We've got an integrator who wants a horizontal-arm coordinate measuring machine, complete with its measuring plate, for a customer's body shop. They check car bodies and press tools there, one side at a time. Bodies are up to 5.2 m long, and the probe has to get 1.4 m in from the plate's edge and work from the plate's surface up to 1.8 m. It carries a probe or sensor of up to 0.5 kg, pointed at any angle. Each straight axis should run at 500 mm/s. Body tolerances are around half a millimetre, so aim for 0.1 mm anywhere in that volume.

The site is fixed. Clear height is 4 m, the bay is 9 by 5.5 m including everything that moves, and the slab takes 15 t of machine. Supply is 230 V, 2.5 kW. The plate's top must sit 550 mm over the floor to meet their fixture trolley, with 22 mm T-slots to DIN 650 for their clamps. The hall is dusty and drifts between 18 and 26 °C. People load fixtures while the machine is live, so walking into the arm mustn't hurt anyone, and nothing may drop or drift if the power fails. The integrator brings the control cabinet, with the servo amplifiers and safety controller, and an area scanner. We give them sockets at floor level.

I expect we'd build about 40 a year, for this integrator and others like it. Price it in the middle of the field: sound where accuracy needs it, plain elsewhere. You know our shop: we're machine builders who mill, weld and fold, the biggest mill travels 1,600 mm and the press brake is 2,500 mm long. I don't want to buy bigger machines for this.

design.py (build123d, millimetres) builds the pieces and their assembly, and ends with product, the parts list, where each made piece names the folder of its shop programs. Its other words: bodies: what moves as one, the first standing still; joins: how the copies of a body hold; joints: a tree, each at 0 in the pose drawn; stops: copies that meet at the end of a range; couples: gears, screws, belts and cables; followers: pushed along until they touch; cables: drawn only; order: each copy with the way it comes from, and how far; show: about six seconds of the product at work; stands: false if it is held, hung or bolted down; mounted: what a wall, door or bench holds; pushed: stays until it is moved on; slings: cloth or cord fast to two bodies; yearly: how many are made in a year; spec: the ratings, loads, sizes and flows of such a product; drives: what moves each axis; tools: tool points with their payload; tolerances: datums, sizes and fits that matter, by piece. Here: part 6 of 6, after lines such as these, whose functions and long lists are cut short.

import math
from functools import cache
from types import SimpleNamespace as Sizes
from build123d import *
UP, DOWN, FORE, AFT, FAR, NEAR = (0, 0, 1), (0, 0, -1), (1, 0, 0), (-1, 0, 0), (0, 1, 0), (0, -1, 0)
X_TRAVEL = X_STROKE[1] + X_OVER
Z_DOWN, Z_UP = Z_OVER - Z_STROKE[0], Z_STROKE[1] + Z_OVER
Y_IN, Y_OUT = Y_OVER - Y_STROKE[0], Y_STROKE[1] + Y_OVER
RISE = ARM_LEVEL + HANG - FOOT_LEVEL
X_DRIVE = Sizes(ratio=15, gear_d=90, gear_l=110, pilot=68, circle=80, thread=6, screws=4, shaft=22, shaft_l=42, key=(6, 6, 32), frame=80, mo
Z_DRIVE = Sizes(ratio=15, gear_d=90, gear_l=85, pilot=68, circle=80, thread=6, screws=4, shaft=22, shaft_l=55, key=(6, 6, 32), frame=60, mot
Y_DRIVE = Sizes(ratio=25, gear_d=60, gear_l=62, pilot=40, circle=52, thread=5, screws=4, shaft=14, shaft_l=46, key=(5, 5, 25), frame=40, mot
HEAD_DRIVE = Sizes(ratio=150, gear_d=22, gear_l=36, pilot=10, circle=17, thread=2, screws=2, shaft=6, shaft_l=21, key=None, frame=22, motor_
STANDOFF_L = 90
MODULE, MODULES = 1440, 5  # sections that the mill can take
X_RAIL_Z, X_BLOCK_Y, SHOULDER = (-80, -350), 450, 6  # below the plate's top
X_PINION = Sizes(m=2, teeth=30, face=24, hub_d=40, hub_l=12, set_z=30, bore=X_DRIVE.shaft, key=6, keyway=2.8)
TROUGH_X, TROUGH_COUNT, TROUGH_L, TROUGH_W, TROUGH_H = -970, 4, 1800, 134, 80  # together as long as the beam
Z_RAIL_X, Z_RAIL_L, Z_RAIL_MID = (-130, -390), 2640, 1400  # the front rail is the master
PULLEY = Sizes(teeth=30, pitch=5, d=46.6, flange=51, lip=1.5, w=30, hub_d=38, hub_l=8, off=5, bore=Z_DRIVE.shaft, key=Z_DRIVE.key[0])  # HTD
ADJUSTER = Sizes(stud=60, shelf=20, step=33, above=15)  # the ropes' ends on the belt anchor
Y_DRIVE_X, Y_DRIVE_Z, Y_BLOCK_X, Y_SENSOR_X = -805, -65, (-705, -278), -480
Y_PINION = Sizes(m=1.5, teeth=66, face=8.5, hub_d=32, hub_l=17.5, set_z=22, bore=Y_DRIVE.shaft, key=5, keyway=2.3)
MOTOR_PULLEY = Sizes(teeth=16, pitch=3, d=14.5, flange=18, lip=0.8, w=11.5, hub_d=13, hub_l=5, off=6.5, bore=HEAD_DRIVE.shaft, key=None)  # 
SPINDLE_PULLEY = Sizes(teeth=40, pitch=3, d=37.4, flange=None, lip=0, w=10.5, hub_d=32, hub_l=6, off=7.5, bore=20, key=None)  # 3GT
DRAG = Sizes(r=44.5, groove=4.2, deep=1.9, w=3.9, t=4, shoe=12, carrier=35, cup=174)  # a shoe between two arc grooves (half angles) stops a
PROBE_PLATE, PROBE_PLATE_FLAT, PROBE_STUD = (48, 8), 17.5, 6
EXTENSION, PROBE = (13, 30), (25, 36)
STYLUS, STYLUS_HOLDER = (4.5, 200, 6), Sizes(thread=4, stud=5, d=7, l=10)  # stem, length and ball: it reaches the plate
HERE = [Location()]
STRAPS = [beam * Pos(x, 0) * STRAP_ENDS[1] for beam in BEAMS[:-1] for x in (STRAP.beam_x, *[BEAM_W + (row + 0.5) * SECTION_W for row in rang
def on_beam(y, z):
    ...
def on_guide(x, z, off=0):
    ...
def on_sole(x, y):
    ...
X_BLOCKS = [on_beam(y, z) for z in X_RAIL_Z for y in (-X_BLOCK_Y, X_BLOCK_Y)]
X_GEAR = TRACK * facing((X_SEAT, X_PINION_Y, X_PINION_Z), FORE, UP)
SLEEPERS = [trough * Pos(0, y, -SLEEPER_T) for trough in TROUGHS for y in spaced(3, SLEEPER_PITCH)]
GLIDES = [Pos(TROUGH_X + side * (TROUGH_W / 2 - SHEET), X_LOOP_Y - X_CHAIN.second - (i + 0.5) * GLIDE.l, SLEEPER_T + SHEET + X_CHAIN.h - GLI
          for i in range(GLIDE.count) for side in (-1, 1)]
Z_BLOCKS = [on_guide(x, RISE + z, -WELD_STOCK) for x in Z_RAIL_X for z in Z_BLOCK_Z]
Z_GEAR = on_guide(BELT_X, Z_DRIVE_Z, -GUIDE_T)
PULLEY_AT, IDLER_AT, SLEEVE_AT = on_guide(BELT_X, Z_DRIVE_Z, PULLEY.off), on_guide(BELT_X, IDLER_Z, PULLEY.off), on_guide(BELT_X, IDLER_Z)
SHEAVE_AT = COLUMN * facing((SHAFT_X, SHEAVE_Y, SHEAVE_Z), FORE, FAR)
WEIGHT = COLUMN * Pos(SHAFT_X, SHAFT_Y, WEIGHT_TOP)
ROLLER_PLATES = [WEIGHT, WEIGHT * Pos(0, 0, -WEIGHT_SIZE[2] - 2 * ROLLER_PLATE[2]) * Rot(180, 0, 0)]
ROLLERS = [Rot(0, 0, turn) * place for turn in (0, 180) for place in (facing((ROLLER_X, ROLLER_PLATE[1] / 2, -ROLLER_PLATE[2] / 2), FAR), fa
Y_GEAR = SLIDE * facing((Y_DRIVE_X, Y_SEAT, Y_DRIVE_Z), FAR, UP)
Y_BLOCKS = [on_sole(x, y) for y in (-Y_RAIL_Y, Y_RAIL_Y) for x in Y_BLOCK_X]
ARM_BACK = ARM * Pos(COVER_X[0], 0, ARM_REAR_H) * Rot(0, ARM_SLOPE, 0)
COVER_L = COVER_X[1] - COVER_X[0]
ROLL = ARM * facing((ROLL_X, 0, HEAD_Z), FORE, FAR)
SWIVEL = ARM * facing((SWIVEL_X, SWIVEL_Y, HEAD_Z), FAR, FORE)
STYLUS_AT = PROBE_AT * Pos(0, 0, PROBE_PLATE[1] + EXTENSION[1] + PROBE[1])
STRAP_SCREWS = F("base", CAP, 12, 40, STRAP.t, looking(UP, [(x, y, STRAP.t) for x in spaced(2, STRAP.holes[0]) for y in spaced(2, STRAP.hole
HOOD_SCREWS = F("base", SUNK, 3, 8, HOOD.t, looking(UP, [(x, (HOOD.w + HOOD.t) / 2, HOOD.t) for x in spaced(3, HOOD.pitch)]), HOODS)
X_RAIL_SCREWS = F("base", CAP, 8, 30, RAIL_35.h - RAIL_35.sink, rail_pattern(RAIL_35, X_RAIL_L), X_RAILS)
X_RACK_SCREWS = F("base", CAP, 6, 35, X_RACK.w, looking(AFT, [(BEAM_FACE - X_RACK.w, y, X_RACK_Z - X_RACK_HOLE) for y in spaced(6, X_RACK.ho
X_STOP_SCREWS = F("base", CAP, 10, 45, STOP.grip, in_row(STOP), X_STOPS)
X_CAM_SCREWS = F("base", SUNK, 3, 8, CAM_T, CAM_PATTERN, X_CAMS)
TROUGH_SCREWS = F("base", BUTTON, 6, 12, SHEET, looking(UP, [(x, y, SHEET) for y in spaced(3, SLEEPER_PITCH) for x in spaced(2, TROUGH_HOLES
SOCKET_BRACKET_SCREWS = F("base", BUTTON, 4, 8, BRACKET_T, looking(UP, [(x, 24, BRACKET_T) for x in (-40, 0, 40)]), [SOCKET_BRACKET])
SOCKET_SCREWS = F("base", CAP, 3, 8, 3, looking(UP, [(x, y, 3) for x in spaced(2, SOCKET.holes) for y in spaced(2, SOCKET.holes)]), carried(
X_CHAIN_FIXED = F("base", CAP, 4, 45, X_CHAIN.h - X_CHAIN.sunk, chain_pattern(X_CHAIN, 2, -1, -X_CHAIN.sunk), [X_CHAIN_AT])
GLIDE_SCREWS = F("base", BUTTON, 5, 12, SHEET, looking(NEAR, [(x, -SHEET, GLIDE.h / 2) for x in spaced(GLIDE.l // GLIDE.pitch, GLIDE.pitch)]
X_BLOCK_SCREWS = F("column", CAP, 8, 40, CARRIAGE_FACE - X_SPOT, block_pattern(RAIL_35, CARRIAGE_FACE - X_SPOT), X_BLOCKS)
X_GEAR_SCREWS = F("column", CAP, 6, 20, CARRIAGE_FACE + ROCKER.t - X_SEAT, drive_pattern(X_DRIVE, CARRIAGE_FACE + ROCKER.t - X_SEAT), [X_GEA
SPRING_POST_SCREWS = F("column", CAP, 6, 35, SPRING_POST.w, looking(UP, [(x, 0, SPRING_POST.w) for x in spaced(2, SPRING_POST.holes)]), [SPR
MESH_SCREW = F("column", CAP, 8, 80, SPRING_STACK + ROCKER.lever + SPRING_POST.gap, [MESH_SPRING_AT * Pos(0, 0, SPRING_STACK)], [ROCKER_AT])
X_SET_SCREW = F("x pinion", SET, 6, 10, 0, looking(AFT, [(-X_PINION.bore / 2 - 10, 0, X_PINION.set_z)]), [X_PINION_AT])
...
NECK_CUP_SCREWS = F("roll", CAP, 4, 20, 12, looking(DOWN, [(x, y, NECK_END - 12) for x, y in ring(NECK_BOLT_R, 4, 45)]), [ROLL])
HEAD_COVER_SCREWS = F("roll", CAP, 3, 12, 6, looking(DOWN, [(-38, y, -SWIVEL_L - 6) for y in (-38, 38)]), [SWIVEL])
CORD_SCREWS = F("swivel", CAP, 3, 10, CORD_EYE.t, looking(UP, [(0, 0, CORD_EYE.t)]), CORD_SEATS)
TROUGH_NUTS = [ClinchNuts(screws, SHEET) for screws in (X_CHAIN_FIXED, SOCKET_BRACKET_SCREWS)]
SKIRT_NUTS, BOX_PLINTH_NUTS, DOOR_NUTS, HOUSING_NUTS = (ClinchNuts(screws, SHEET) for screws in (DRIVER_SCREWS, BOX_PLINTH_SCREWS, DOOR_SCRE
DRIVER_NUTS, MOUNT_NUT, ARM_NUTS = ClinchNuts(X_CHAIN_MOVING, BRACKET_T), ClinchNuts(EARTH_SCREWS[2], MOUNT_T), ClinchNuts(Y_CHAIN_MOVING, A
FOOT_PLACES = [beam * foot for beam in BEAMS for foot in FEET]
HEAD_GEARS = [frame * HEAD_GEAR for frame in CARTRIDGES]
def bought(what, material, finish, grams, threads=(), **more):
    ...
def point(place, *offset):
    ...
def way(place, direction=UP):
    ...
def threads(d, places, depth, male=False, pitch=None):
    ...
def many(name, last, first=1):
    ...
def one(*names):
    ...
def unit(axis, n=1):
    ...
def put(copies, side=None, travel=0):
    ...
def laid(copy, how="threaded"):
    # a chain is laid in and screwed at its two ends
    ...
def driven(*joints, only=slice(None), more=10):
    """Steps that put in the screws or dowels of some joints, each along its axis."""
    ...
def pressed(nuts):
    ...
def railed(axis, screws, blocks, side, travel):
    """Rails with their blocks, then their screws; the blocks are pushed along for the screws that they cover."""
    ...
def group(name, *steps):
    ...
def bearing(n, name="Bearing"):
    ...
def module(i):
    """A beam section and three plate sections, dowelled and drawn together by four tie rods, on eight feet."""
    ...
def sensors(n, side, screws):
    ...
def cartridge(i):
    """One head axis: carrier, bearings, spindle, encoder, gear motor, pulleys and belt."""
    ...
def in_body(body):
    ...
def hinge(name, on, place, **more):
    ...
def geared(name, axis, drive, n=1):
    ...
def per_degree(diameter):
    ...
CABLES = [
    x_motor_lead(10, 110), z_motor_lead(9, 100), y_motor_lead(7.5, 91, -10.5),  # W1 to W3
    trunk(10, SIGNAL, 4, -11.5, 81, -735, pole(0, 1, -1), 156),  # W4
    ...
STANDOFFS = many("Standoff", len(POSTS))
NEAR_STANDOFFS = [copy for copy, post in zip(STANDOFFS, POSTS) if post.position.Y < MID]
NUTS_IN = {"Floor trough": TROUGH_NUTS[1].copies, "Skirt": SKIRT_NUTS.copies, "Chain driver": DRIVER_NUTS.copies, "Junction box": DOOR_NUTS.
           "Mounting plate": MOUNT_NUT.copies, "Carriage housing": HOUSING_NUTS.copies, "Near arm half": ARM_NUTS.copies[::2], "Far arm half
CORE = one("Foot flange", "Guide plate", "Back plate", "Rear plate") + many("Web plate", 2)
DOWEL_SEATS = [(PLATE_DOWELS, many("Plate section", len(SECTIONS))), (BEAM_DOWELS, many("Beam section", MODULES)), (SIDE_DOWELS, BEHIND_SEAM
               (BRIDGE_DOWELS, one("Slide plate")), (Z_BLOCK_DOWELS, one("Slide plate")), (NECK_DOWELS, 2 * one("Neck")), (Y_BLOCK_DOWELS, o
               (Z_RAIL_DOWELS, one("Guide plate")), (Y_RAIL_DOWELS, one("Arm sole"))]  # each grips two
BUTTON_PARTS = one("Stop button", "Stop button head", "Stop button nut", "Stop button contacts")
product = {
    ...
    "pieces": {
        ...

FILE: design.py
        "Lead bush": bought("slit sealing insert 11 x 8 for three leads", "rubber NBR", "black rubber", 0.6),
        "Circlip": bought("shaft circlip DIN 471 20 x 1.2", "spring steel", "blackened steel", 1.3, flexible=True),
        "Hub circlip": bought("shaft circlip DIN 471 32 x 1.5", "spring steel", "blackened steel", 3.5, flexible=True),
        "Guide roller": bought("polyurethane guide roller 40 x 16 on a ball bearing, stud M8", "steel", "orange plastic", 70, threads(8, HERE, 12, True)),
        "Rope end": bought("swaged stud terminal M6 for 4 mm wire rope", "stainless steel", "stainless steel", 16, threads(6, HERE, 12, True)),
        "Rope adjuster": bought(f"swaged stud terminal M6 x {ADJUSTER.stud} for 4 mm wire rope", "stainless steel", "stainless steel", 26, threads(6, HERE, ADJUSTER.stud, True)),
        "Standoff": bought(f"male-female hexagon standoff M6 x {STANDOFF_L} + 8, steel", "steel", "zinc steel", 60, threads(6, HERE, 8, True) + threads(6, [Pos(0, 0, STANDOFF_L)], 14)),
        "Power terminal": bought("screw terminal rail with mounting feet, 10 ways, 450 V 24 A", "PA6", "grey plastic", 45),
        "Box grommet": bought("edge grommet for a cut-out 130 x 90, panel 4", "rubber EPDM", "black rubber", 20),
        "Column grommet": bought("open grommet for a hole 40, panel 6", "rubber EPDM", "black rubber", 6),
        "Arm grommet": bought("open grommet for a hole 40, panel 4.5", "rubber EPDM", "black rubber", 5),
        "Cover plug": bought("blind grommet for a hole 40, panel 2", "rubber EPDM", "grey rubber", 5),
        "Earth lug": bought("bare ring terminal 4 mm2, M5", "copper, tinned", "tin", 1.5),
        "Toothed washer": bought("serrated lock washer DIN 6798 A 5.3", "spring steel", "zinc steel", 0.3),
        "Head terminal": bought("pluggable terminal strip, 2 x 14 poles, 60 V 2 A", "PA6", "green plastic", 15),
        "Interface module": bought("fieldbus module 24 V 5 W for absolute scales, Pt1000 and switches, with two DC motor bridges 1 A, three coil outputs and a looped-through safety circuit, eight sockets", "aluminium", "black paint", 350),
        "Safety edge": bought(f"switching edge 25 mm, two-wire with 8k2 end resistor, {COVER_L} long", "rubber EPDM", "black rubber", 520),
        "Encoder ring": bought("absolute optical ring scale 38 mm, bore 20", "aluminium", "chrome", 12),
        "Ring reader": bought("optical read head 5 V, RS-485, for a 38 mm ring", "aluminium", "black paint", 20, threads(3, HEAD_READER_SCREWS[0].at(HERE, HEAD_READER_SCREWS[0].grip), 8)),
        "Spindle nut": bought("lock nut KM4, M20 x 1", "steel", "blackened steel", 19, threads(20, HERE, 6, pitch=1)),
        "Holding magnet": bought("permanent holding magnet 32 x 20, bore 4, 260 N, with release coil 24 V 6 W", "steel", "nickel", 100),
        "Probe contact": bought("coaxial spring contact 4 x 24, two poles, stroke 2, 1.5 N", "brass", "gold", 1.5),
        "Cord eye": bought("swaged eye terminal for 2 mm wire rope, hole for M3", "stainless steel", "stainless steel", 1.6),
        "Probe extension": bought("probe extension M8, 13 x 30, with centre contact", "stainless steel", "stainless steel", 18, threads(8, HERE, PROBE_STUD, True) + threads(8, [Pos(0, 0, EXTENSION[1])], 8)),
        "Touch probe": bought("strain-gauge touch-trigger probe 25 x 36, M8, 5 V, for M4 styli to 200 long", "aluminium", "black paint", 50, threads(8, HERE, PROBE_STUD, True) + threads(STYLUS_HOLDER.thread, [Pos(0, 0, PROBE[1])], STYLUS_HOLDER.stud + 2)),
        "Stylus": bought("stylus M4, 200 long, carbon-fibre stem, 6 mm ruby ball", "carbon fibre", "dark grey plastic", 8, threads(STYLUS_HOLDER.thread, HERE, STYLUS_HOLDER.stud, True)),
        "Stylus ball": bought("stylus M4, 200 long, carbon-fibre stem, 6 mm ruby ball", "ruby", "red glass", 0.5),
    },
    "bodies": {
        "base": ["Beam section-1"],

        "column": in_body("column") + CORE + STANDOFFS + one(
            "X carriage", "X gearbox", "X motor", "X pinion guard", "X sensor bar", "Scale reader", "Skirt", "Chain driver", "Near foot cover", "Far foot cover", "Z scale", "Z gearbox", "Z motor", "Idler sleeve", "Z belt", "Sheave axle",
            "Chain angle", "Z energy chain", "Band", "Plinth", "Upper near shell", "Upper far shell", "Upper front shell", "Near shell", "Far shell", "Front shell", "Lid", "Junction box", "Box door", "Box plinth", "Mounting plate", "Box grommet", "Column grommet",
            "Rocker", "Spring post", "Mesh spring", "Mesh washer", "X buffer holder", "Parking pin", "Shell stiffener") + BUTTON_PARTS + many("Shoulder screw", 2) + many("Cover plug", 2)
        + many("X runner block", 4) + many("Stop block", 4, 3) + many("X buffer", 2) + many("Limit cam", 4, 3) + many("Limit switch", 2) + many("Earth lug", 3) + many("Toothed washer", 3) + many("Z rail", 2) + many("Sheave cheek", 2)
        + many("Sheave bearing inner ring", 2) + many("Bearing inner ring", 2) + many("Circlip", 3) + many("Temperature sensor", 3) + many("Band holder", 2) + one("Band clamp", "Slot cover", "Slot sill")
        + many("Box standoff", 4) + many("Power terminal", 2) + many("Interface module", 2),
        "x pinion": in_body("x pinion") + one("X pinion", "X gearbox shaft"),
        "x rotor": one("X rotor"),
        "z pulley": in_body("z pulley") + one("Z pulley", "Z gearbox shaft"),
        "z rotor": one("Z rotor"),
        "idler": one("Idler") + many("Bearing outer ring", 2),
        "sheave": one("Sheave") + many("Sheave bearing outer ring", 2),
        "counterweight": in_body("counterweight") + one("Counterweight") + many("Roller plate", 2) + many("Guide roller", 8) + many("Rope end", 2),
        "slide": in_body("slide") + one("Slide plate", "Z sensor bar", "Belt anchor", "Belt jaw", "Bridge", "Neck", "Saddle", "Saddle cover", "Y gearbox", "Y motor", "Y pinion guard", "Carriage housing", "Motor cap", "Lamp plate", "Signal board", "Chain bracket", "Bracket spacer", "Bracket cap", "Y energy chain")
        + many("Z runner block", 4) + many("Y runner block", 4) + many("Scale reader", 3, 2) + many("Limit switch", 6, 3) + many("Buffer", 2) + many("Rope adjuster", 2) + many("Rope nut", 4)
        + many("Block spacer", 4) + many("Y buffer holder", 2) + many("Y buffer", 2) + many("Board standoff", 4) + many("Lamp", 4),
        "y pinion": in_body("y pinion") + one("Y pinion", "Y gearbox shaft", "Scissor gear", "Hub circlip") + many("Scissor spring", 3),
        "y rotor": one("Y rotor"),
        "arm": in_body("arm") + one("Arm sole", "Near arm half", "Far arm half", "Front plate", "Y rack", "Y scale", "Head terminal", "Arm trough", "Rear cap", "Front cap", "Roll housing", "Head carrier", "Ring reader", "Head gearbox", "Head motor", "Motor plate", "Head belt", "Arm grommet")
        + many("Y rail", 2) + many("Limit cam", 6, 5) + ["Y stop block-1", "Temperature sensor-4"] + many("Side panel", 2) + many("Edge carrier", 2) + many("Safety edge", 2) + many("Bearing outer ring", 4, 3),
        "roll pulley": in_body("roll pulley") + one("Motor pulley", "Head gearbox shaft"),
        "roll rotor": one("Head rotor"),
        "roll shoe": ["Stop shoe-1"],
        "roll": in_body("roll") + one("Head spindle", "Race spacer", "Spindle pulley", "Lead bush", "Encoder ring", "Spindle nut", "Neck cup", "Swivel housing", "Head cover") + many("Bearing inner ring", 4, 3) + many("Bearing outer ring", 6, 5)
        + ["Head carrier-2", "Ring reader-2", "Head gearbox-2", "Head motor-2", "Motor plate-2", "Head belt-2"],
        "swivel pulley": in_body("swivel pulley") + ["Motor pulley-2", "Head gearbox shaft-2"],
        "swivel rotor": ["Head rotor-2"],
        "swivel shoe": ["Stop shoe-2"],
        "swivel": in_body("swivel") + ["Head spindle-2", "Race spacer-2", "Spindle pulley-2", "Lead bush-2", "Encoder ring-2", "Spindle nut-2"] + many("Bearing inner ring", 6, 5) + many("Seat ball", 3)
        + one("Probe cup", "Holding magnet", "Probe contact", "Probe plate", "Probe extension", "Touch probe", "Stylus", "Stylus ball") + many("Cord eye", 2),
    },
    "joins": [
        *[[plate, "Foot flange-1", "weld"] for plate in CORE[1:]],  # MIG fillet welds
        *[[web, side, "weld"] for web in CORE[3:] for side in CORE[1:3]],
        *[[half, other, "weld"] for half in one("Near arm half", "Far arm half") for other in one("Arm sole", "Front plate")],  # TIG
        ["Near arm half-1", "Far arm half-1", "weld"], ["Arm sole-1", "Front plate-1", "weld"],
        *[[f"{side} shell-1", f"Upper {side.lower()} shell-1", "weld"] for side in ("Near", "Far", "Front")],  # TIG butt welds, ground flush before coating
        *[["X scale-1", beam, "glue"] for beam in many("Beam section", MODULES)], ["Z scale-1", "Guide plate-1", "glue"], ["Y scale-1", "Arm sole-1", "glue"],
        *[[nut, f"{sheet}-1", "press"] for sheet, nuts in NUTS_IN.items() for nut in nuts], *[[nut, "Floor trough-2", "press"] for nut in TROUGH_NUTS[0].copies],
        *[[post, "Junction box-1", "press"] for post in many("Box standoff", 4)],
        *[[post, "Lamp plate-1", "press"] for post in many("Board standoff", 4)],
        *[[lamp, "Signal board-1", "solder"] for lamp in many("Lamp", 4)],
        *[[race, "Sheave-1", "press"] for race in many("Sheave bearing outer ring", 2)],
        *[[race, "Idler-1", "press"] for race in many("Bearing outer ring", 2)],
        *[join for n in (1, 2) for join in ([f"Bearing inner ring-{2 * n + 1}", f"Head spindle-{n}", "press"], [f"Bearing outer ring-{2 * n + 1}", f"Head carrier-{n}", "glue"], [f"Bearing outer ring-{2 * n + 2}", f"Head carrier-{n}", "press"])],
        ["Hub circlip-1", "Y pinion-1", "snap"],
        *[[clip, seat, "snap"] for clip, seat in zip(many("Circlip", 3), 2 * ["Sheave axle-1"] + ["Idler sleeve-1"])],
        *[[dowel, seats[i // 2], "press"] for dowels, seats in DOWEL_SEATS for i, dowel in enumerate(dowels.copies)],
        *[[ball, "Probe cup-1", "press"] for ball in many("Seat ball", 3)],
        *[[f"Lead bush-{n}", f"Head spindle-{n}", "press"] for n in (1, 2)],
        ["Holding magnet-1", "Probe cup-1", "glue"], ["Probe contact-1", "Holding magnet-1", "glue"], ["Probe plate-1", "Holding magnet-1", "magnet"],
        ["Box grommet-1", "Far shell-1", "snap"], ["Column grommet-1", "Back plate-1", "snap"], ["Arm grommet-1", "Arm trough-1", "snap"],
        ["Cover plug-1", "Near foot cover-1", "snap"], ["Cover plug-2", "Far foot cover-1", "snap"], ["Shell stiffener-1", "Near shell-1", "glue"], ["Shell stiffener-1", "Upper near shell-1", "glue"], ["Parking pin-1", "X carriage-1", "rests"],
    ],
    "joints": [  # a slide's range runs from buffer to buffer
        {"name": "x", "type": "slide", "on": "base", "moves": "column", "at": point(on_beam(0, X_RAIL_Z[0])), "axis": FAR, "range": [-X_TRAVEL, X_TRAVEL]},
        {"name": "z", "type": "slide", "on": "column", "moves": "slide", "at": point(on_guide(sum(Z_RAIL_X) / 2, RISE)), "axis": UP, "range": [-Z_DOWN, Z_UP]},
        {"name": "y", "type": "slide", "on": "slide", "moves": "arm", "at": point(on_sole(Y_SENSOR_X, 0)), "axis": FORE, "range": [-Y_IN, Y_OUT]},
        hinge("roll", "arm", ROLL, range=[-180, 180]),
        hinge("swivel", "roll", SWIVEL, range=[-180, 180]),
        {"name": "counterweight", "type": "slide", "on": "column", "moves": "counterweight", "at": point(WEIGHT), "axis": UP, "range": [-Z_UP, Z_DOWN]},
        hinge("x pinion", "column", X_GEAR), hinge("x rotor", "column", X_GEAR),
        hinge("z pulley", "column", Z_GEAR), hinge("z rotor", "column", Z_GEAR), hinge("idler", "column", IDLER_AT), hinge("sheave", "column", SHEAVE_AT),
        hinge("y pinion", "slide", Y_GEAR), hinge("y rotor", "slide", Y_GEAR),
        hinge("roll pulley", "arm", HEAD_GEARS[0]), hinge("roll rotor", "arm", HEAD_GEARS[0]),
        hinge("swivel pulley", "roll", HEAD_GEARS[1]), hinge("swivel rotor", "roll", HEAD_GEARS[1]),
        *[hinge(f"{axis} shoe", on, frame, range=[DRAG.shoe - DRAG.carrier, DRAG.carrier - DRAG.shoe]) for axis, on, frame in (("roll", "arm", ROLL), ("swivel", "roll", SWIVEL))],
    ],
    "stops": [
        {"joint": "x", "at": -X_TRAVEL, "between": ["X buffer-1", "Stop block-1"]}, {"joint": "x", "at": X_TRAVEL, "between": ["X buffer-2", "Stop block-2"]},
        {"joint": "z", "at": -Z_DOWN, "between": ["Buffer-1", "Stop block-3"]}, {"joint": "z", "at": Z_UP, "between": ["Buffer-2", "Stop block-4"]},
        {"joint": "y", "at": -Y_IN, "between": ["Y buffer-2", "Front plate-1"]}, {"joint": "y", "at": Y_OUT, "between": ["Y buffer-1", "Y stop block-1"]},
    ],
    "followers": [{"joint": "roll shoe", "between": ["Stop shoe-1", "Neck cup-1"], "pushed": True}, {"joint": "swivel shoe", "between": ["Stop shoe-2", "Probe cup-1"], "pushed": True}],
    "couples": [
        {"follows": "x pinion", "drive": "x", "ratio": 1 / per_degree(X_PINION.m * X_PINION.teeth), "between": ["X pinion-1", "X rack-1"]},
        {"follows": "y pinion", "drive": "y", "ratio": 1 / per_degree(Y_PINION.m * Y_PINION.teeth), "between": ["Y pinion-1", "Y rack-1"]},
        {"follows": "z pulley", "drive": "z", "ratio": 360 / (PULLEY.teeth * PULLEY.pitch), "between": ["Z pulley-1", "Belt anchor-1"], "belt": "Z belt-1"},
        {"follows": "idler", "drive": "z pulley", "between": ["Idler-1", "Z pulley-1"], "belt": "Z belt-1"},
        {"follows": "counterweight", "drive": "z", "ratio": -1, "cable": True},
        *[{"follows": f"{axis} pulley", "drive": axis, "ratio": SPINDLE_PULLEY.teeth / MOTOR_PULLEY.teeth, "between": [f"Motor pulley-{n}", f"Spindle pulley-{n}"], "belt": f"Head belt-{n}"} for n, axis in ((1, "roll"), (2, "swivel"))],
        geared("x", "X", X_DRIVE), geared("z", "Z", Z_DRIVE), geared("y", "Y", Y_DRIVE), geared("roll", "Head", HEAD_DRIVE), geared("swivel", "Head", HEAD_DRIVE, 2),
    ],
    "drives": [
        {"joint": "x", "by": ["X motor-1", "X rotor-1"], "rated": 1130, "peak": 3300, "speed": 500, "brake": True},
        {"joint": "z", "by": ["Z motor-1", "Z rotor-1"], "rated": 750, "peak": 2240, "speed": 500, "brake": True},
        {"joint": "y", "by": ["Y motor-1", "Y rotor-1"], "rated": 225, "peak": 670, "speed": 500, "brake": True},
        {"joint": "roll", "by": ["Head motor-1", "Head rotor-1"], "rated": 2.8, "peak": 4.2, "speed": 40, "brake": True},
        {"joint": "swivel", "by": ["Head motor-2", "Head rotor-2"], "rated": 2.8, "peak": 4.2, "speed": 40, "brake": True},
    ],
    "tools": [{"on": "Stylus ball-1", "at": point(STYLUS_AT, 0, 0, STYLUS[1]), "payload_kg": 0.5}],
    "slings": [["X energy chain-1", "base", "column"], ["Z energy chain-1", "column", "slide"], ["Y energy chain-1", "slide", "arm"]],  # stiff links that roll on their pins
    # The controller stands in a cabinet of its own, with three servo drivers, their braking resistor, the supplies and a two-channel safety controller.
    # Its mains inlet has a 16 A breaker and a type B residual-current device, its 24 V rail a 5 A fuse; the Signal board has a fuse of its own.
    # Stopping: the Stop button (two NC contacts with test pulses, W39) and each Safety edge (a pair of its own, watched through its 8k2 resistor)
    #   reach the safety controller by W5. It has the drivers brake at peak force, then takes torque off, and the spring brakes of all five axes
    #   close; they also close when power fails. 500 mm/s is allowed only while the cell's area scanner, an input of the cabinet, is clear.
    #   With a person near, speed is safely limited to 100 mm/s: X then stops in 3.6 mm, but the edge only switches once its 4 mm chamber is pressed shut.
    #   While anyone is within reach of arm, head or column, all axes are held still; the scanners' number and fields are still to be worked out.
    # Rails: 230 V three-phase PWM from the drivers (X 12 A, Z 8 A, Y 3.3 A peak) by the Motor sockets and W1, W2, W3. Each of these runs unbroken
    #   to its motor, with earth, the brake's pair (24 V 0.5 A, from the driver) and the absolute encoder's pair (to the driver's feedback input).
    #   24 V 5 A from the cabinet's supply by the Power socket, W4 and the Power terminals (bridged by W6), and to the Interface modules by W7 and W8;
    #   5 V 1 A for read heads and probe from the Interface modules. Signal socket and W5 carry the bus, the safety pairs and the probe's trigger.
    # Earth (4 mm2): W4 to the Power terminal, W32 to the column's core, W33 to the X carriage, W34 to the Mounting plate; shells, box and door
    #   are bonded through their screws' bare seats. W35 goes to the beam and, by straps and tie rods, to the plate; a lead W36 bridges each joint of the troughs.
    # X: read head W9, limit switches W10 and W11 (Interface module 2).
    # Z: read head W17, limit switches W18 and W19. Y: read head W20, limit switches W21 and W22. Each has its plug on the Signal board and its input
    #   in Interface module 1: switches, 24 V and the head's power by W15; read heads (RS-422 pairs), probe and edges by the shielded W16.
    # Temperature: column W12 to W14, arm W38 (Interface module 1), beam and plate W37 (Signal socket).
    # Arm: W23 (power) and W24 (signals) run from the Signal board through the Y chain to the Head terminal. Safety edges W25 and W26.
    # Head: roll motor and brake W27, swivel motor and brake W29 (24 V 1 A bridges and 0.1 A coil outputs of Interface module 1);
    #   ring readers W28 and W30 (one RS-485 bus); W31 to the Probe contact and to the Holding magnet's release coil (coil output, 0.25 A).
    "cables": CABLES,
    "order": group(
        "machine",
        *[module(i) for i in range(MODULES)],
        put(many("Joint strap", len(STRAPS)) + ["Earth lug-4", "Temperature sensor-5"], DOWN, 30), put("Toothed washer-4", DOWN, 20), driven(STRAP_SCREWS, EARTH_SCREWS[3], THERMOMETER_SCREWS[4]),
        railed("X", X_RAIL_SCREWS, X_BLOCKS, AFT, 80), put("X rack-1", AFT, 80), driven(X_RACK_SCREWS),
        put(one("X scale") + many("Stop block", 2) + many("Limit cam", 2), AFT, 80), driven(X_STOP_SCREWS, X_CAM_SCREWS), put(many("Scale hood", MODULES), AFT, 80), driven(HOOD_SCREWS),
        put(many("Sleeper", len(SLEEPERS)), UP, 50), *[[group(f"trough {n}", put(f"Floor trough-{n}"), pressed(nuts)), put(f"@trough {n}", UP, 100)] for n, nuts in zip((2, 1), TROUGH_NUTS)],
        [put(trough, UP, 100) for trough in many("Floor trough", TROUGH_COUNT, 3)], driven(TROUGH_SCREWS), put(many("Glide strip", len(GLIDES)), UP, 60), driven(GLIDE_SCREWS),
        put(many("Earth lug", len(EARTHS), 5), UP, 20), put(many("Toothed washer", len(EARTHS), 5), UP, 20), driven(*EARTH_SCREWS[4:]),
        group("sockets", put("Socket bracket-1"), put(many("Motor socket", 3) + one("Power socket", "Signal socket"), NEAR, 30), driven(SOCKET_SCREWS)), put("@sockets", UP, 100), driven(SOCKET_BRACKET_SCREWS),
        group("carriage", put("X carriage-1"), put(one("Rocker", "Spring post"), FORE, 30), put(many("Shoulder screw", 2), FORE, 50), driven(SPRING_POST_SCREWS),
              put("Mesh spring-1", DOWN, 20), put("Mesh washer-1", DOWN, 20), driven(MESH_SCREW),
              group("x drive", put(unit("X")), put("X pinion-1", FORE, 60), driven(X_SET_SCREW)), put("@x drive", AFT, 120), driven(X_GEAR_SCREWS), put("X pinion guard-1", FORE, 60), driven(X_GUARD_SCREWS),
              put("X sensor bar-1", FORE, 30), driven(X_BAR_SCREWS), sensors(1, FORE, X_SENSOR_SCREWS),
              put("X buffer holder-1", FORE, 30), driven(X_HOLDER_SCREWS), put("X buffer-1", NEAR, 50), put("X buffer-2", FAR, 50), put("Earth lug-2", AFT, 20), put("Toothed washer-2", AFT, 20), driven(EARTH_SCREWS[1], FOOT_DOWELS)),
        put("@carriage", AFT, 120), driven(X_BLOCK_SCREWS),
        group("column", put("Foot flange-1"), put("Guide plate-1", UP, 50), put(many("Web plate", 2), FAR, 50), put("Back plate-1", FAR, 150), put("Rear plate-1", AFT, 100),
              driven(Z_RAIL_DOWELS), railed("Z", Z_RAIL_SCREWS, Z_BLOCKS, NEAR, 150),
              put(one("Z scale", "Chain angle") + many("Stop block", 4, 3) + many("Limit cam", 4, 3) + ["Temperature sensor-3"], NEAR, 150), driven(Z_STOP_SCREWS, Z_CAM_SCREWS, Z_ANGLE_SCREWS),
              put(many("Temperature sensor", 2) + one("Earth lug", "Column grommet"), FAR, 100), put("Toothed washer-1", FAR, 20), driven(*THERMOMETER_SCREWS[:3], EARTH_SCREWS[0], JACK_SCREWS),
              group("counterweight", put("Counterweight-1"), put("Roller plate-1", UP, 30), put("Roller plate-2", DOWN, 30), driven(WEIGHT_SCREWS),
              [put(f"Guide roller-{n + 1}", way(ROLLER_PLATES[n // 4] * ROLLERS[n % 4]), 20) for n in range(8)], put(many("Rope end", 2), UP, 20)),
              put("@counterweight", UP, 2000)),  # it goes in while the column lies down, and hangs on the parking pin until the slide carries arm and head
        put("@column", UP, 100), driven(FOOT_SCREWS),
        group("sheave", put("Sheave-1"), put(bearing(1, "Sheave bearing"), AFT, 20), put(bearing(2, "Sheave bearing"), FORE, 20), put("Sheave axle-1", FORE, 70),
              put("Sheave cheek-1", FORE, 30), put("Sheave cheek-2", AFT, 30), put("Circlip-1", FORE, 10), put("Circlip-2", AFT, 10)),
        {"put": ["@sheave"], "path": [[0, 40, 0], [0, 0, 300]]}, driven(CHEEK_SCREWS),
        {"put": unit("Z"), "path": [[0, Z_DRIVE.shaft_l + 2, 0], [0, 0, 200]]}, driven(Z_GEAR_SCREWS), put("Z pulley-1", NEAR, 60), driven(Z_SET_SCREW),
        group("idler", put("Idler-1"), put(bearing(1), FAR, 20), put(bearing(2), NEAR, 20), put("Idler sleeve-1", FAR, 50), put("Circlip-3", NEAR, 10)), put("@idler", NEAR, 100), driven(SLEEVE_SCREW),
        group("slide plate", put("Slide plate-1"), put(one("Z sensor bar", "Belt anchor"), FAR, 50), driven(Z_BAR_SCREWS, ANCHOR_SCREWS), sensors(2, FAR, Z_SENSOR_SCREWS),
              put("Belt jaw-1", AFT, 20), driven(JAW_SCREWS), put("Buffer-1", DOWN, 20), put("Buffer-2", UP, 20), driven(BRIDGE_DOWELS, Z_BLOCK_DOWELS)),
        put(many("Block spacer", 4), NEAR, 20), put("@slide plate", NEAR, 100), driven(Z_BLOCK_SCREWS, more=20),
        group("adjusters", put(many("Rope adjuster", 2)), put(many("Rope nut", 2), DOWN, 60)), put("@adjusters", UP, 60), put(many("Rope nut", 4, 3), DOWN, 35),
        laid("Z belt-1", "wound"),  # its ends go under the jaw on the bench, and the loop is hung over pulley and idler
        laid("Z energy chain-1"), driven(Z_CHAIN_FIXED, Z_CHAIN_MOVING),
        put(many("Band holder", 2), NEAR, 100), put("Band-1", NEAR, 50), put(one("Band clamp", "Slot sill"), NEAR, 50), put("Slot cover-1", NEAR, 30), driven(BAND_SCREWS, SILL_SCREWS),
        put("Bridge-1", NEAR, 50), driven(BRIDGE_SCREWS),
        group("lamps", put("Lamp plate-1"), put(many("Board standoff", 4), NEAR, 15), group("board", put("Signal board-1"), put(many("Lamp", 4), NEAR, 10)), put("@board", FAR, 20), driven(BOARD_SCREWS)),
        put("@lamps", NEAR, 40), driven(LAMP_PLATE_SCREWS),
        group("skirt", put("Skirt-1"), pressed(SKIRT_NUTS), group("driver", put("Chain driver-1"), pressed(DRIVER_NUTS)), put("@driver", way(SKIRT_BACK), 30), driven(DRIVER_SCREWS)),
        put("@skirt", AFT, 300), driven(SKIRT_SCREWS),
        laid("X energy chain-1"), driven(X_CHAIN_FIXED, X_CHAIN_MOVING),
        put("Near foot cover-1", NEAR, 600), put("Far foot cover-1", FAR, 600), driven(NOSE_SIDE_SCREWS, NOSE_TOP_SCREWS), put(many("Cover plug", 2), UP, 20),
        put(NEAR_STANDOFFS, NEAR, 20), put([post for post in STANDOFFS if post not in NEAR_STANDOFFS], FAR, 20),
        put("Plinth-1", AFT, 900), driven(PLINTH_SCREWS), group("near shell", put("Near shell-1"), put("Upper near shell-1", UP, 30), put("Shell stiffener-1", FAR, 30)), put("@near shell", NEAR, 320), driven(NEAR_SCREWS),
        group("neck", put("Neck-1"), put(NECK_DOWELS.copies[:2], FAR, 20), put(NECK_DOWELS.copies[2:], NEAR, 20)), put("@neck", NEAR, 60),
        group("saddle", put("Saddle-1"), put(unit("Y"), NEAR, 80), driven(Y_GEAR_SCREWS),
              group("y pinion", put("Y pinion-1"), put(many("Scissor spring", 3), FAR, 15), put("Scissor gear-1", FAR, 30), put("Hub circlip-1", FAR, 15)), put("@y pinion", FAR, 50), driven(Y_SET_SCREW), put("Y pinion guard-1", UP, 125), driven(Y_GUARD_SCREWS),
              sensors(3, UP, Y_SENSOR_SCREWS), put(many("Y buffer holder", 2), UP, 20), driven(Y_HOLDER_SCREWS, Y_BLOCK_DOWELS), put("Y buffer-1", AFT, 50), put("Y buffer-2", FORE, 50)),
        put("@saddle", NEAR, 60), driven(NECK_SCREWS),

        group("arm", put("Arm sole-1"), *[[group(half, put(f"{half}-1"), put(NUTS_IN[half], way(ARM_NUTS.places[0]), 10)), put(f"@{half}", UP, 30)] for half in ("Near arm half", "Far arm half")], put("Front plate-1", FORE, 30),
              put("Y scale-1", DOWN, 20), driven(Y_RAIL_DOWELS), railed("Y", Y_RAIL_SCREWS, Y_BLOCKS, DOWN, 40),
              put(one("Y rack") + many("Limit cam", 6, 5) + ["Y stop block-1"], DOWN, 40), driven(Y_RACK_SCREWS, more=180), driven(Y_CAM_SCREWS, Y_STOP_SCREWS),
              put(["Head terminal-1", "Temperature sensor-4"], UP, 100), driven(HEAD_TERMINAL_SCREWS, THERMOMETER_SCREWS[3], more=80),
              put("Edge carrier-1", NEAR, 20), put("Edge carrier-2", FAR, 20), driven(CARRIER_SCREWS), put(many("Safety edge", 2), FORE, COVER_L + 200),
              put("Side panel-1", NEAR, 30), put("Side panel-2", FAR, 30), driven(PANEL_SCREWS), put("Arm trough-1", UP, 30), driven(ARM_TROUGH_SCREWS), put("Arm grommet-1", way(ARM_BACK), 50),
              put("Rear cap-1", AFT, 160), driven(REAR_CAP_SCREWS), put("Front cap-1", FORE, 150), driven(FRONT_CAP_SCREWS)),
        put("@arm", UP, 60), driven(Y_BLOCK_SCREWS), put("Saddle cover-1", DOWN, 140), driven(SADDLE_SCREWS),
        group("housing", put("Carriage housing-1"), pressed(HOUSING_NUTS), put("Motor cap-1", NEAR, 20), driven(MOTOR_CAP_SCREWS)), put("@housing", NEAR, 320), driven(HOUSING_SCREWS),
        put(one("Chain bracket", "Bracket spacer"), NEAR, 50), put("Bracket cap-1", NEAR, 20), driven(TUBE_SCREW), laid("Y energy chain-1"), driven(Y_CHAIN_FIXED, Y_CHAIN_MOVING),
        put("Roll housing-1", FORE, 20), cartridge(0), put("@cartridge 1", FORE, 90), driven(ROLL_SCREWS),
        group("wrist", put("Swivel housing-1"), put("Neck cup-1", AFT, 20), driven(NECK_CUP_SCREWS, more=30)), put("Stop shoe-1", FORE, 10), put("@wrist", FORE, 50), driven(CUP_SCREWS[0], more=40),
        cartridge(1), put("@cartridge 2", FAR, 90), driven(SWIVEL_SCREWS), put("Head cover-1", NEAR, 20), driven(HEAD_COVER_SCREWS),
        group("probe cup", put("Probe cup-1"), put(many("Seat ball", 3), DOWN, 30)), put("Stop shoe-2", FAR, 10), put("@probe cup", FAR, 50), driven(CUP_SCREWS[1], more=40),
        group("magnet", put("Holding magnet-1"), put("Probe contact-1", DOWN, 30)), put("@magnet", DOWN, 30),
        group("probe", put("Probe plate-1"), put("Probe extension-1", DOWN, 20), put("Touch probe-1", DOWN, 20), put(one("Stylus", "Stylus ball"), DOWN, 20)), put("@probe", DOWN, 20),
        put("Cord eye-1", FAR, 20), put("Cord eye-2", DOWN, 20), driven(CORD_SCREWS),
        put("Parking pin-1", UP, 40),  # the slide now balances the counterweight, so the pin is drawn and stowed before the far side is closed
        group("far shell", put("Far shell-1"), put("Upper far shell-1", UP, 30)), put("@far shell", FAR, 250), driven(FAR_SCREWS),
        group("front shell", put("Front shell-1"), put("Upper front shell-1", UP, 30)), put("@front shell", FORE, 120), driven(FRONT_SCREWS), put("Lid-1", UP, 30), driven(LID_SCREWS),
        group("box", put("Junction box-1"), put(many("Box standoff", 4), NEAR, 15), pressed(DOOR_NUTS), group("box plinth", put("Box plinth-1"), pressed(BOX_PLINTH_NUTS)), put("@box plinth", DOWN, 30), driven(BOX_PLINTH_SCREWS)),
        put("@box", FAR, 600), driven(BOX_SCREWS), put("Box grommet-1", FAR, 220),
        group("mounting plate", put("Mounting plate-1"), pressed(MOUNT_NUT), put(many("Power terminal", 2) + many("Interface module", 2) + ["Earth lug-3"], FAR, 30), put("Toothed washer-3", FAR, 20), driven(TERMINAL_SCREWS, INTERFACE_SCREWS, EARTH_SCREWS[2])),
        put("@mounting plate", FAR, 220), driven(MOUNT_SCREWS),
        group("door", put("Box door-1"), put(BUTTON_PARTS[:2], FAR, 30), put(BUTTON_PARTS[2], NEAR, 30), put(BUTTON_PARTS[3], NEAR, 20)), put("@door", FAR, 70), driven(DOOR_SCREWS),
    )["steps"],
    "show": [
        {"move": {"x": -500, "z": -500, "y": 250}, "seconds": 1.5},
        {"move": {"y": 600, "z": -900, "swivel": -90}, "seconds": 1.2},
        {"move": {"x": 400, "roll": 90}, "seconds": 1.2},
        {"move": {"y": -400, "z": 350, "roll": -90, "swivel": 0}, "seconds": 1.6},
        {"move": {"x": 0, "y": 0, "z": 0, "roll": 0}, "seconds": 1},
    ],
    "stands": False,
    "mounted": many("Levelling foot", len(FOOT_PLACES)) + many("Sleeper", len(SLEEPERS)),  # grouted and anchored to the foundation
    # The Z carriage's pieces are clamped in pairs on the bench, reamed as one and marked: the bridge through the slide plate's back, bridge and
    # saddle through the neck; the holes that slide are then eased.
    "tolerances": {"together": [["Slide plate", "Bridge"], ["Neck", "Bridge"], ["Neck", "Saddle"]]},
    "spec": {"grams": 12500000, "volts": 230, "watts": 2500},  # the mass is an estimate: plate and beam make up most of it
}
